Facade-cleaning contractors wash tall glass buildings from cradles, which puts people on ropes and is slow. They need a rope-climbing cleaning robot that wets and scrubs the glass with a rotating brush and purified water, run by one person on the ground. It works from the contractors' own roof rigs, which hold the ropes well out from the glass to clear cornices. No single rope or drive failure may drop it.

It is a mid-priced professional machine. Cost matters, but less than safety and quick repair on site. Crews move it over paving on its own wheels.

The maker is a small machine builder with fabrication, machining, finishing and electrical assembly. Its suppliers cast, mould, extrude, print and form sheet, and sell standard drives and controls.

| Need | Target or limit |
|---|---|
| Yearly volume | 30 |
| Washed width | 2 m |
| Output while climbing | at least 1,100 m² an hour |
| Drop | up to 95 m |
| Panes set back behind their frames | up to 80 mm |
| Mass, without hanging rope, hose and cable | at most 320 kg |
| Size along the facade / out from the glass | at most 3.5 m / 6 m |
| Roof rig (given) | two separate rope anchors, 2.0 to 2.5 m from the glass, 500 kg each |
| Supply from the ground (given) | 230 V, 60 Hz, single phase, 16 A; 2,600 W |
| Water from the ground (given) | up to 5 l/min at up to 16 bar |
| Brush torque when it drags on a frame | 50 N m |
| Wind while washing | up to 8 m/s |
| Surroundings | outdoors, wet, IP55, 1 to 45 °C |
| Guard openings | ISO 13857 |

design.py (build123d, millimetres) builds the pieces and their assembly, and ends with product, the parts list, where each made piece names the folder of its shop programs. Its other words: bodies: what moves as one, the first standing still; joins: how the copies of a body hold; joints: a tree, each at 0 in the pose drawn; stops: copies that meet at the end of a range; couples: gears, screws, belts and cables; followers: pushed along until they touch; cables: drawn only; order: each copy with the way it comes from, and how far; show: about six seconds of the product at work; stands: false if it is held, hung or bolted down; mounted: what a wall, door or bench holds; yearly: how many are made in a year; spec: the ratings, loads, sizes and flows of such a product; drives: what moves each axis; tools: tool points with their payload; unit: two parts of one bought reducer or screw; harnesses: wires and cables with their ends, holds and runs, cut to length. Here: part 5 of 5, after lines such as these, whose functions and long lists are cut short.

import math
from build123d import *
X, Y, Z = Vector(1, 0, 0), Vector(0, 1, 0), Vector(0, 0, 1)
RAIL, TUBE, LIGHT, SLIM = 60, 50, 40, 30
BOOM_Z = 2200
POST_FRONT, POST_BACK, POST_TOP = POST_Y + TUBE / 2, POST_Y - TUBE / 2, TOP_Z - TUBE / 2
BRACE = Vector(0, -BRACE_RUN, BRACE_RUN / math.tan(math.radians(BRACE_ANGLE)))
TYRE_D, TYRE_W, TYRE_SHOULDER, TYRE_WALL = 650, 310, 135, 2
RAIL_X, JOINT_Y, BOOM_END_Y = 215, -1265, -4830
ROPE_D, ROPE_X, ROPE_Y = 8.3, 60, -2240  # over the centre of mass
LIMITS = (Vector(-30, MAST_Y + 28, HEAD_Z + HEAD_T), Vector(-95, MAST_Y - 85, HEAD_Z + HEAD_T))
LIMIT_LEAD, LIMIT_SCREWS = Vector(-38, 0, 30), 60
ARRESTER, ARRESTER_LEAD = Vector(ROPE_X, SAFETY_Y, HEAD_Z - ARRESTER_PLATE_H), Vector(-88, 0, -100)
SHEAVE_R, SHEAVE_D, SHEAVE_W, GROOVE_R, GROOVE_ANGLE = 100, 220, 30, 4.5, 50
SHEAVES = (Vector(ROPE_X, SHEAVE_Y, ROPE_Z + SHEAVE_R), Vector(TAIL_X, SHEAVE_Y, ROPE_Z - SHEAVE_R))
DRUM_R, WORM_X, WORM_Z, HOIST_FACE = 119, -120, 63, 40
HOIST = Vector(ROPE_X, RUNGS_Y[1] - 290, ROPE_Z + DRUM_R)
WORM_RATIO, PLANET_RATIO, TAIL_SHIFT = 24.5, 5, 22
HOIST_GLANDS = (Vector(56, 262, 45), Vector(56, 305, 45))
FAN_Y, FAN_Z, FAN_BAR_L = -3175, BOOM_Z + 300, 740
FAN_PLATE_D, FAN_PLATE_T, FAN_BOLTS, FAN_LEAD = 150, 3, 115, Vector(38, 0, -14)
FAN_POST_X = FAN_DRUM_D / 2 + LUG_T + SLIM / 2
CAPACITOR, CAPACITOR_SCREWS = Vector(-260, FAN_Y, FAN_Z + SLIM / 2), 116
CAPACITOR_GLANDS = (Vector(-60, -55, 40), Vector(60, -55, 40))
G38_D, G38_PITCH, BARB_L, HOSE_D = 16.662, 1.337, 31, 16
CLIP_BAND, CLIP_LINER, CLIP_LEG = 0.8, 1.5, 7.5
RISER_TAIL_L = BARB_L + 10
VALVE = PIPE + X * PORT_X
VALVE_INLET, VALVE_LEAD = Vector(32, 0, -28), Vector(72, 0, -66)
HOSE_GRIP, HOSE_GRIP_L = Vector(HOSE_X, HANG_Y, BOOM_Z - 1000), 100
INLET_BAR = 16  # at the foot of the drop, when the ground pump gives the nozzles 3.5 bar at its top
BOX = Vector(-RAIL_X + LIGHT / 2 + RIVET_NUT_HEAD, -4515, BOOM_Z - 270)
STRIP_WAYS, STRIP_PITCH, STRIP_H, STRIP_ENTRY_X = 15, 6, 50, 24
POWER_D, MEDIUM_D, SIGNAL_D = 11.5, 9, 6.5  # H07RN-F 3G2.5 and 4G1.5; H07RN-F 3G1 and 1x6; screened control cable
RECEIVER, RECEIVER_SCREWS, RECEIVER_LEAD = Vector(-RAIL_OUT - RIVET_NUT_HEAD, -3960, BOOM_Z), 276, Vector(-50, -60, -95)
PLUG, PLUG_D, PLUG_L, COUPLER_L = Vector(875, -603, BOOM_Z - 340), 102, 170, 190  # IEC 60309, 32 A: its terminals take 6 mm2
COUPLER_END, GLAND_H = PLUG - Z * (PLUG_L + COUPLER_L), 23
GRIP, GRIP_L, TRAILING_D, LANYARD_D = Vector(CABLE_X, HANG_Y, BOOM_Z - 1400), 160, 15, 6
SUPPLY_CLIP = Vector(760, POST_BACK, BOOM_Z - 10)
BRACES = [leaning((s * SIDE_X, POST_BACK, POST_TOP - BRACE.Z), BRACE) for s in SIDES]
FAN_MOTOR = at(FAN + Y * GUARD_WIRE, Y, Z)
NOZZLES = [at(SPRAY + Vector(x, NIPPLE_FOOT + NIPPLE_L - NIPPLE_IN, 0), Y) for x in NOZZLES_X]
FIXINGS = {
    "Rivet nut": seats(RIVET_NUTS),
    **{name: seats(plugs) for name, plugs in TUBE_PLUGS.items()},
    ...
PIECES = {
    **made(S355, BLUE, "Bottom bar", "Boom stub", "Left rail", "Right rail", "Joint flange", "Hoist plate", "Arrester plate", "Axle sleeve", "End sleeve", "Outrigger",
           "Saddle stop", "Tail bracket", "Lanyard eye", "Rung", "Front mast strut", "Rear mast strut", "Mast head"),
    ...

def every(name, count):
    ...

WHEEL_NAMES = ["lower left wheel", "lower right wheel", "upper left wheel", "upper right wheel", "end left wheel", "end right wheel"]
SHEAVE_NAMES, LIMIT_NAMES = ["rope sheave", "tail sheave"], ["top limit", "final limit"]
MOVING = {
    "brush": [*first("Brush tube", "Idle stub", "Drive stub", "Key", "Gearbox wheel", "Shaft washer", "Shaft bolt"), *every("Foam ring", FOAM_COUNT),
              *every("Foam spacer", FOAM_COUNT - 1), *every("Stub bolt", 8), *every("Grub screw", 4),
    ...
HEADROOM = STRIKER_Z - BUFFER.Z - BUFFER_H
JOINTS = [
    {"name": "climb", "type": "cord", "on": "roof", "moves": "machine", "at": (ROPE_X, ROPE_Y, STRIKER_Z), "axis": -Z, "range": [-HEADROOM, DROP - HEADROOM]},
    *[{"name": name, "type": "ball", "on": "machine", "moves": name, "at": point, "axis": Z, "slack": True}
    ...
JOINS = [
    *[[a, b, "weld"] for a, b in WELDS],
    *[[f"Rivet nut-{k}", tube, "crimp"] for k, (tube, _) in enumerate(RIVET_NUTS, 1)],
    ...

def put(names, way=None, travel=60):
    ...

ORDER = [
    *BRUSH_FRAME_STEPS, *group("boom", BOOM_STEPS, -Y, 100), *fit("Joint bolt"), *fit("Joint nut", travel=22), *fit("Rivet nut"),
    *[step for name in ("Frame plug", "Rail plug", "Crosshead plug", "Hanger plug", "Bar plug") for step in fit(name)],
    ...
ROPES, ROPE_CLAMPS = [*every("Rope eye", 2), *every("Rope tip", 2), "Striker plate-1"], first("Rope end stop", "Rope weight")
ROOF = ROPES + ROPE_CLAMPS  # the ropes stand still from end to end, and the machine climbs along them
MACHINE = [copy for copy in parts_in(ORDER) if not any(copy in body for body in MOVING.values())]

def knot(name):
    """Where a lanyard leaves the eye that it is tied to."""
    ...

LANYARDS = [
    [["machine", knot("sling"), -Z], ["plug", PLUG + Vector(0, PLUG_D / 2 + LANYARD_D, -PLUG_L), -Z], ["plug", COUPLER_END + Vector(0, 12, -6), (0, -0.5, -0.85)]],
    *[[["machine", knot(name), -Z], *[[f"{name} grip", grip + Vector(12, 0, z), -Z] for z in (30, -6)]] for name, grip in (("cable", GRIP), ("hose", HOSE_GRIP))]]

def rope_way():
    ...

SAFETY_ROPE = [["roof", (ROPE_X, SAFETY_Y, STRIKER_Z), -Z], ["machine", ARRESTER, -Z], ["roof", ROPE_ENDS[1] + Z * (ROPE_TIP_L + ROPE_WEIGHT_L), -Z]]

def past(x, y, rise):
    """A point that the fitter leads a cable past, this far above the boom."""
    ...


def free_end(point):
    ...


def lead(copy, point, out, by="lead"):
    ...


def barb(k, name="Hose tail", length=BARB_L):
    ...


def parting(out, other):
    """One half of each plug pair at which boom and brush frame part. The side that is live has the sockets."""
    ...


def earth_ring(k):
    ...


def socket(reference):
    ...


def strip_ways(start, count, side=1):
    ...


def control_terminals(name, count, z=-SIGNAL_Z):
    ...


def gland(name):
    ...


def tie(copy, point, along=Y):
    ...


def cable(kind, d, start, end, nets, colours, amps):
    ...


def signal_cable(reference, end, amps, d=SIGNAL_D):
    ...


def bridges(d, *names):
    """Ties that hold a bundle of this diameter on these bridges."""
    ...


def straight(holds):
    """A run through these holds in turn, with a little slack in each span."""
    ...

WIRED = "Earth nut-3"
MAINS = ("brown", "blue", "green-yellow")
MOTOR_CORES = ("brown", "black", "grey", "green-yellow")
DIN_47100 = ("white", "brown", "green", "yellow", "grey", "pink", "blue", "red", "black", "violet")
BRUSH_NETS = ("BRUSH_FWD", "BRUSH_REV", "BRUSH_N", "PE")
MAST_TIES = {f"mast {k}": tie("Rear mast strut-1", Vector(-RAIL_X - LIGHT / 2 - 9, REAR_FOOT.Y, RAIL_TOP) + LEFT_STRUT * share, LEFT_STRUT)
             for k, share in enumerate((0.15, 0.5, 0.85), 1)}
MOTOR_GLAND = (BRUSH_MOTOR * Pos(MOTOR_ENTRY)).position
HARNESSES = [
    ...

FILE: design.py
    {"name": "Brush frame", "after": WIRED,
     "ends": {**parting(Y, "Right rail"), "plug": lead("Supply plug-1", PLUG, Z), "motor": lead("Brush motor-1", MOTOR_GLAND, -Y),
              "valve": lead("Solenoid valve-1", VALVE + VALVE_LEAD, -Z)},
     "holds": {**bridges(23, "right 7"), "breakout": {"at": past(520, -800, -20), "along": (0.35, 0.94, 0)}, **bridges(16, "bar 1", "bar 2"),
               "clip": {"by": "Supply clip liner-1", "at": SUPPLY_CLIP - Y * (POWER_D / 2 + CLIP_LINER + CLIP_BAND), "along": X},
               "brace": tie("Side brace-2", (BRACES[1] * Pos((LIGHT + POWER_D + 1) / 2, 0, 220)).position, BRACE)},
     "runs": [["supply pair", 240, "right 7"], ["brush pair", 235, "right 7"], ["valve pair", 265, "right 7"],
              {"via": ["right 7", 725, past(335, -1270, -10), "breakout"], "cover": "braid"},
              ["breakout", 345, past(620, -655, -30), "clip", 400, "plug"],
              ["breakout", 250, past(560, -680, -5), "bar 1", 256, (770, POST_BACK - 24, BOOM_Z + 10), "bar 2", 450, past(1050, -618, 5), past(1112, -640, 85), "brace", 320, past(1150, -790, 360), "motor"],
              ["bar 2", 245, past(985, -600, -60), "valve"]],
     "cables": [cable("3x2.5 rubber cable H07RN-F", POWER_D, "plug", "supply pair", ("L", "N", "PE"), MAINS, 12.7),
                cable("4x1.5 rubber cable H07RN-F", POWER_D, "brush pair", "motor", BRUSH_NETS, MOTOR_CORES, 3.5),
                {**signal_cable("J8", "valve", 0.25), "from": "valve pair"}]},
    {"name": "Left rail", "after": WIRED,
     "ends": {"strip": strip_ways(12, 3), "J3": socket("J3"), "J10": socket("J10"), "relay": control_terminals("Safety relay", 4, 44),
              "fan": lead("Capacitor box-1", CAPACITOR + CAPACITOR_GLANDS[0], -X), "limit": lead("Top limit switch-1", LIMITS[0] + LIMIT_LEAD, -X),
              "final": lead("Final limit switch-1", LIMITS[1] + LIMIT_LEAD, -X), "arrester": lead("Fall arrester-1", ARRESTER + ARRESTER_LEAD, -X)},
     "holds": {**{f"{name} gland": gland(name) for name in ("fan", "limit", "final", "arrester")}, "fork": {"at": past(-170, -3900, -240), "along": (-0.3, 0.8, 0.5)},
               **MAST_TIES, **bridges(18, "left 1", "left 2"), **bridges(17, "left 3", "left 4"),
               "post": tie("Fan post-1", (-FAN_POST_X, FAN_Y - (SLIM + MEDIUM_D + 1) / 2, FAN_Z - 130), Z)},
     "runs": [["strip", 160, "fan gland", 340, "fork"], ["J3", 470, "limit gland", 350, "fork"], ["J10", 440, "arrester gland", 355, "fork"],
              ["relay", 525, BOX + (172, -100, 122), "final gland", 355, "fork"],
              {"via": ["fork", 430, "left 1", 201, "left 2"], "cover": "braid"}, ["left 2", 315, "post", 260, past(-380, -3225, 305), "fan"],
              ["left 2", 322, "left 3", 212, "left 4", 285, *straight(MAST_TIES), 345, past(-205, -2190, 900), "limit"],
              ["mast 3", 240, past(-215, -2260, 880), "final"], ["mast 2", 565, past(-232, -2400, 520), past(-200, -2280, 610), past(-130, -2170, 715), "arrester"]],
     "cables": [cable("3x1 rubber cable H07RN-F", MEDIUM_D, "strip", "fan", ("FAN_L", "FAN_N", "PE"), MAINS, 2.8), signal_cable("J3", "limit", 0.02),
                signal_cable("J10", "arrester", 0.02), cable("4x0.5 screened cable", SIGNAL_D, "relay", "final", ("S31", "S32", "S41", "S42"), DIN_47100, 0.05)]},
    {"name": "Fan lead", "after": WIRED,
     "ends": {"box": lead("Capacitor box-1", CAPACITOR + CAPACITOR_GLANDS[1], X), "motor": lead("Fan stator-1", (FAN_MOTOR * Pos(FAN_LEAD)).position, -Y)},
     "holds": {"bar": tie("Fan motor bar-1", (-100, FAN_Y - SLIM / 2 - 3.6, FAN_Z), X)},
     "runs": [["box", 130, "bar", 155, (-25, FAN_Y - 45, FAN_Z + 22), "motor"]],
     "cables": [cable("4x0.75 cable", SIGNAL_D, "box", "motor", ("FAN_L", "FAN_AUX", "FAN_N", "PE"), MOTOR_CORES, 2.8)]},
    {"name": "Hoist power", "after": WIRED,
     "ends": {"strip": strip_ways(4, 4), "hoist": lead("Hoist connection box-1", HOIST + HOIST_GLANDS[0], X)},
     "holds": {"gland": gland("hoist"), **bridges(POWER_D, "rung 1")},
     "runs": [["strip", 160, "gland", 630, past(0, -4060, -300), past(140, -3960, -190), "rung 1", 140, "hoist"]],
     "cables": [cable("4x1.5 rubber cable H07RN-F", POWER_D, "strip", "hoist", ("HOIST_UP", "HOIST_DOWN", "HOIST_N", "PE"), MOTOR_CORES, 6.2)]},
    {"name": "Hoist switches", "after": WIRED,
     "ends": {"J4": socket("J4"), "hoist": lead("Hoist connection box-1", HOIST + HOIST_GLANDS[1], X)},
     "holds": {"gland": gland("sensors"), **bridges(SIGNAL_D, "rung 2")},
     "runs": [["J4", 405, "gland", 645, past(40, -4060, -330), past(150, -3890, -170), "rung 2", 140, "hoist"]],
     "cables": [signal_cable("J4", "hoist", 0.13)]},
    {"name": "Receiver", "after": WIRED,
     "ends": {"J2": socket("J2"), "receiver": lead("Radio receiver-1", RECEIVER + RECEIVER_LEAD, -Z)},
     "holds": {"gland": gland("receiver")},
     "runs": [["J2", 540, "gland", 395, "receiver"]],
     "cables": [signal_cable("J2", "receiver", 0.3, MEDIUM_D)]},
    {"name": "Frame earth", "after": WIRED,
     "ends": {"strip": strip_ways(STRIP_WAYS, 1), "stud": earth_ring(1)},
     "holds": {"gland": gland("earth")},
     "runs": [["strip", 155, "gland", 335, past(-150, -4125, -200), "stud"]],
     "cables": [cable("1x6 rubber cable H07RN-F", MEDIUM_D, "strip", "stud", ["PE"], ["green-yellow"], 0)]},
    {"name": "Earth bond", "after": WIRED,  # across the painted flanges, to the brush frame
     "ends": {"boom": earth_ring(2), "frame": earth_ring(3)},
     "runs": [["boom", 265, past(-142, JOINT_Y, 0), "frame"]],
     "cables": [cable("1x6 rubber cable H07RN-F", MEDIUM_D, "boom", "frame", ["PE"], ["green-yellow"], 0)]},
    {"name": "Trailing cable", "after": WIRED,
     "ends": {"coupler": lead("Supply coupler-1", COUPLER_END - Z * GLAND_H, -Z), "ground": free_end(GRIP)},
     "holds": {"grip": {"by": "Cable grip-1", "at": GRIP - Z * 8, "along": Z}},
     "runs": [["coupler", 2560, past(780, -740, -1050), past(350, -1400, -1300), past(-70, -2100, -1270), GRIP + Z * 50, "grip", 780, "ground"]],
     "cables": [cable("3x6 rubber cable H07RN-F", TRAILING_D, "ground", "coupler", ("L", "N", "PE"), MAINS, 12.7)]},
    {"name": "Riser hose", "after": WIRED,
     "ends": {"feed": barb(2, "Riser tail", RISER_TAIL_L), "spray": barb(1, "Riser tail", RISER_TAIL_L)},
     "holds": {"brace": tie("Side brace-1", (BRACES[0] * Pos(-(LIGHT + HOSE_D + 1) / 2, 0, 220)).position, BRACE), **bridges(HOSE_D, "riser")},
     "runs": [["feed", 465, past(-1080, -522, 20), past(-1135, -590, 60), "brace", 490, "riser", 595, past(-1105, -610, 1000), "spray"]],
     "cables": [{"kind": "blue reinforced PVC hose", "d": HOSE_D, "from": "feed", "to": "spray"}]},
    {"name": "Spray hose", "after": WIRED,
     "ends": {"regulator": barb(2), "valve": barb(1)},
     "holds": bridges(HOSE_D, "hose"),
     "runs": [["regulator", 1112, past(390, -1160, -80), "hose", 330, past(880, -500, -110), "valve"]],
     "cables": [{"kind": "red reinforced PVC hose", "d": HOSE_D, "from": "regulator", "to": "valve"}]},
    {"name": "Trailing hose", "after": WIRED,
     "ends": {"strainer": barb(3), "ground": free_end(HOSE_GRIP)},
     "holds": {"grip": {"by": "Hose grip-1", "at": HOSE_GRIP - Z * 8, "along": Z}},
     "runs": [["strainer", 1010, "grip", 1180, "ground"]],
     "cables": [{"kind": "red reinforced PVC hose, 20 bar", "d": HOSE_D, "from": "ground", "to": "strainer"}]}]


ROPE_PER_DEGREE = math.radians(DRUM_R)


def washing(rise, elapsed, seconds):
    rolled, run = -math.degrees(rise / (TYRE_D / 2)), math.degrees(rise / SHEAVE_R)
    return {"move": {"hoist": -rise / ROPE_PER_DEGREE, "brush": 510 * elapsed, "fan": 1000 * elapsed, "rope sheave": -run, "tail sheave": -run,
                     **{name: rolled for name in WHEEL_NAMES[:4]}}, "seconds": seconds, "steady": True}


def in_barb(k, name="Hose tail"):
    return (FIXINGS[name][k - 1] * Pos(0, 0, BARB_L - 3)).position


product = {
    "name": "Rope-climbing glass facade cleaning robot",
    "yearly": 30,
    "pieces": PIECES,
    "bodies": {"roof": ROOF, "machine": MACHINE, **MOVING},
    "joins": JOINS,
    "joints": JOINTS,
    "stops": [{"joint": "climb", "at": -HEADROOM, "between": ["Buffer-1", "Striker plate-1"]}],
    "followers": [{"joint": name, "between": [f"Limit lever-{k}", "Striker plate-1"], "toward": -1} for k, name in enumerate(LIMIT_NAMES, 1)],
    "couples": [
        {"follows": "climb", "drive": "hoist", "ratio": ROPE_PER_DEGREE, "drum": "Hoist drive sheave-1"},
        {"follows": "hoist worm wheel", "drive": "hoist", "ratio": PLANET_RATIO, "between": ["Hoist worm wheel-1", "Hoist planet carrier-1"], "unit": True},
        {"follows": "hoist rotor", "drive": "hoist worm wheel", "ratio": WORM_RATIO, "between": ["Hoist rotor-1", "Hoist worm wheel-1"], "unit": True},
        {"follows": "brush rotor", "drive": "brush", "ratio": 20, "between": ["Gearbox worm-1", "Gearbox wheel-1"], "unit": True}],

    "drives": [
        {"joint": "hoist", "by": ["Hoist stator-1", "Hoist rotor-1"], "rated": 530, "peak": 662, "speed": 86, "brake": True},
        {"joint": "brush", "by": ["Brush motor-1", "Brush motor rotor-1"], "rated": 50, "peak": 75, "speed": 510},
        {"joint": "fan", "by": ["Fan stator-1", "Fan impeller-1"], "rated": 2.4, "peak": 3.5, "speed": 9900}],
    # At the top of the drop it carries the cable, the full hose and the rope's tail. All three hang from the saddle, and tip it by under half a degree.
    "tools": [{"on": "Saddle eye-1", "at": knot("cable"), "payload_kg": 38}, {"on": "Saddle eye-2", "at": knot("hose"), "payload_kg": 23},
              {"on": "Sheave pin-2", "at": SHEAVES[1], "payload_kg": 28}],
    # Supply rails
    #   230 V 60 Hz, 11.6 A washing and 12.7 A with the brush at its rated torque: from the ground station's C16 breaker with 30 mA earth-leakage trip,
    #     which guards the trailing cable too and is reset from the ground; plug, terminal strip, isolator, breaker C16; to the drives through the main contactor
    #   230 V, 6.3 A for brush and fan: the wash breaker, whose trip leaves hoist and radio working
    #   24 V, 1.4 A of 2.5 A: rail power supply, fuse F1 on the relay board; SAFE is this rail behind the safety relay
    #   The control box loses 28 W, and runs 11 K above the air
    # Loads and inputs, with their drivers and harnesses
    #   hoist motor 6.2 A, and its spring brake by a rectifier across the motor: reversing contactor (K1, K2), Hoist power
    #   brush motor 3.5 A rated, 2.4 A washing: brush starter (K4, K5), Right rail and Brush frame
    #   fan 2.8 A: fan contactor (K3), 4 A fuse in the terminal strip, Left rail and Fan lead
    #   water valve 0.25 A: K6 and J8, Right rail and Brush frame
    #   top limit switch (J3, Left rail) and overload switch (J4, Hoist switches) block UP
    #   arrester's switch (J10, Left rail) and slack-rope switch (J4, Hoist switches) block DOWN; the motor thermostat (J4) blocks both
    #   radio receiver: J2, Receiver; its watchdog and reset go on to the safety relay through J9
    #   stop button (Stop button wires) and final limit switch (Left rail): two channels each of the safety relay, which drops the main contactor and SAFE
    #   main contactor's mirror contact: the safety relay's reset, Main coil wires
    #   ready lamp: SAFE at the safety relay, Ready lamp wires
    "cables": [*[{"d": ROPE_D, "finish": "zinc steel", "through": way} for way in (rope_way(), SAFETY_ROPE)],
               *[{"d": LANYARD_D, "finish": "black fabric", "through": way} for way in LANYARDS]],
    "harnesses": HARNESSES,
    "order": [*ORDER, put(ROPES, Z), put(ROPE_CLAMPS, -Z, 160)],
    "show": [washing(570, 3.2, 3.2), washing(0, 6.4, 3.2)],
    "stands": False,
    "mounted": every("Rope eye", 2),
    "spec": {"grams": 260000, "volts": 230, "watts": 2600, "ip": 55, "use": "outdoor, wet", "celsius": [1, 45], "loads": [
        {"joint": "brush", "newton_metres": 50}, {"in": "Spray pipe-1", "bar": 5.5}, {"in": "Feed pipe-1", "bar": 5.5}, {"in": "Strainer-1", "bar": INLET_BAR}], "flows": [
        {"of": "water", "bar": INLET_BAR, "in": in_barb(3), "out": in_barb(2), "bore": 6},
        {"of": "water", "bar": 5.5, "in": in_barb(1), "out": in_barb(2, "Riser tail"), "bore": 6},
        *[{"of": "water", "bar": 3.5, "in": in_barb(1, "Riser tail"), "out": (NOZZLES[k] * Pos(0, 0, 50)).position, "bore": 4} for k in (0, -1)]]},
}
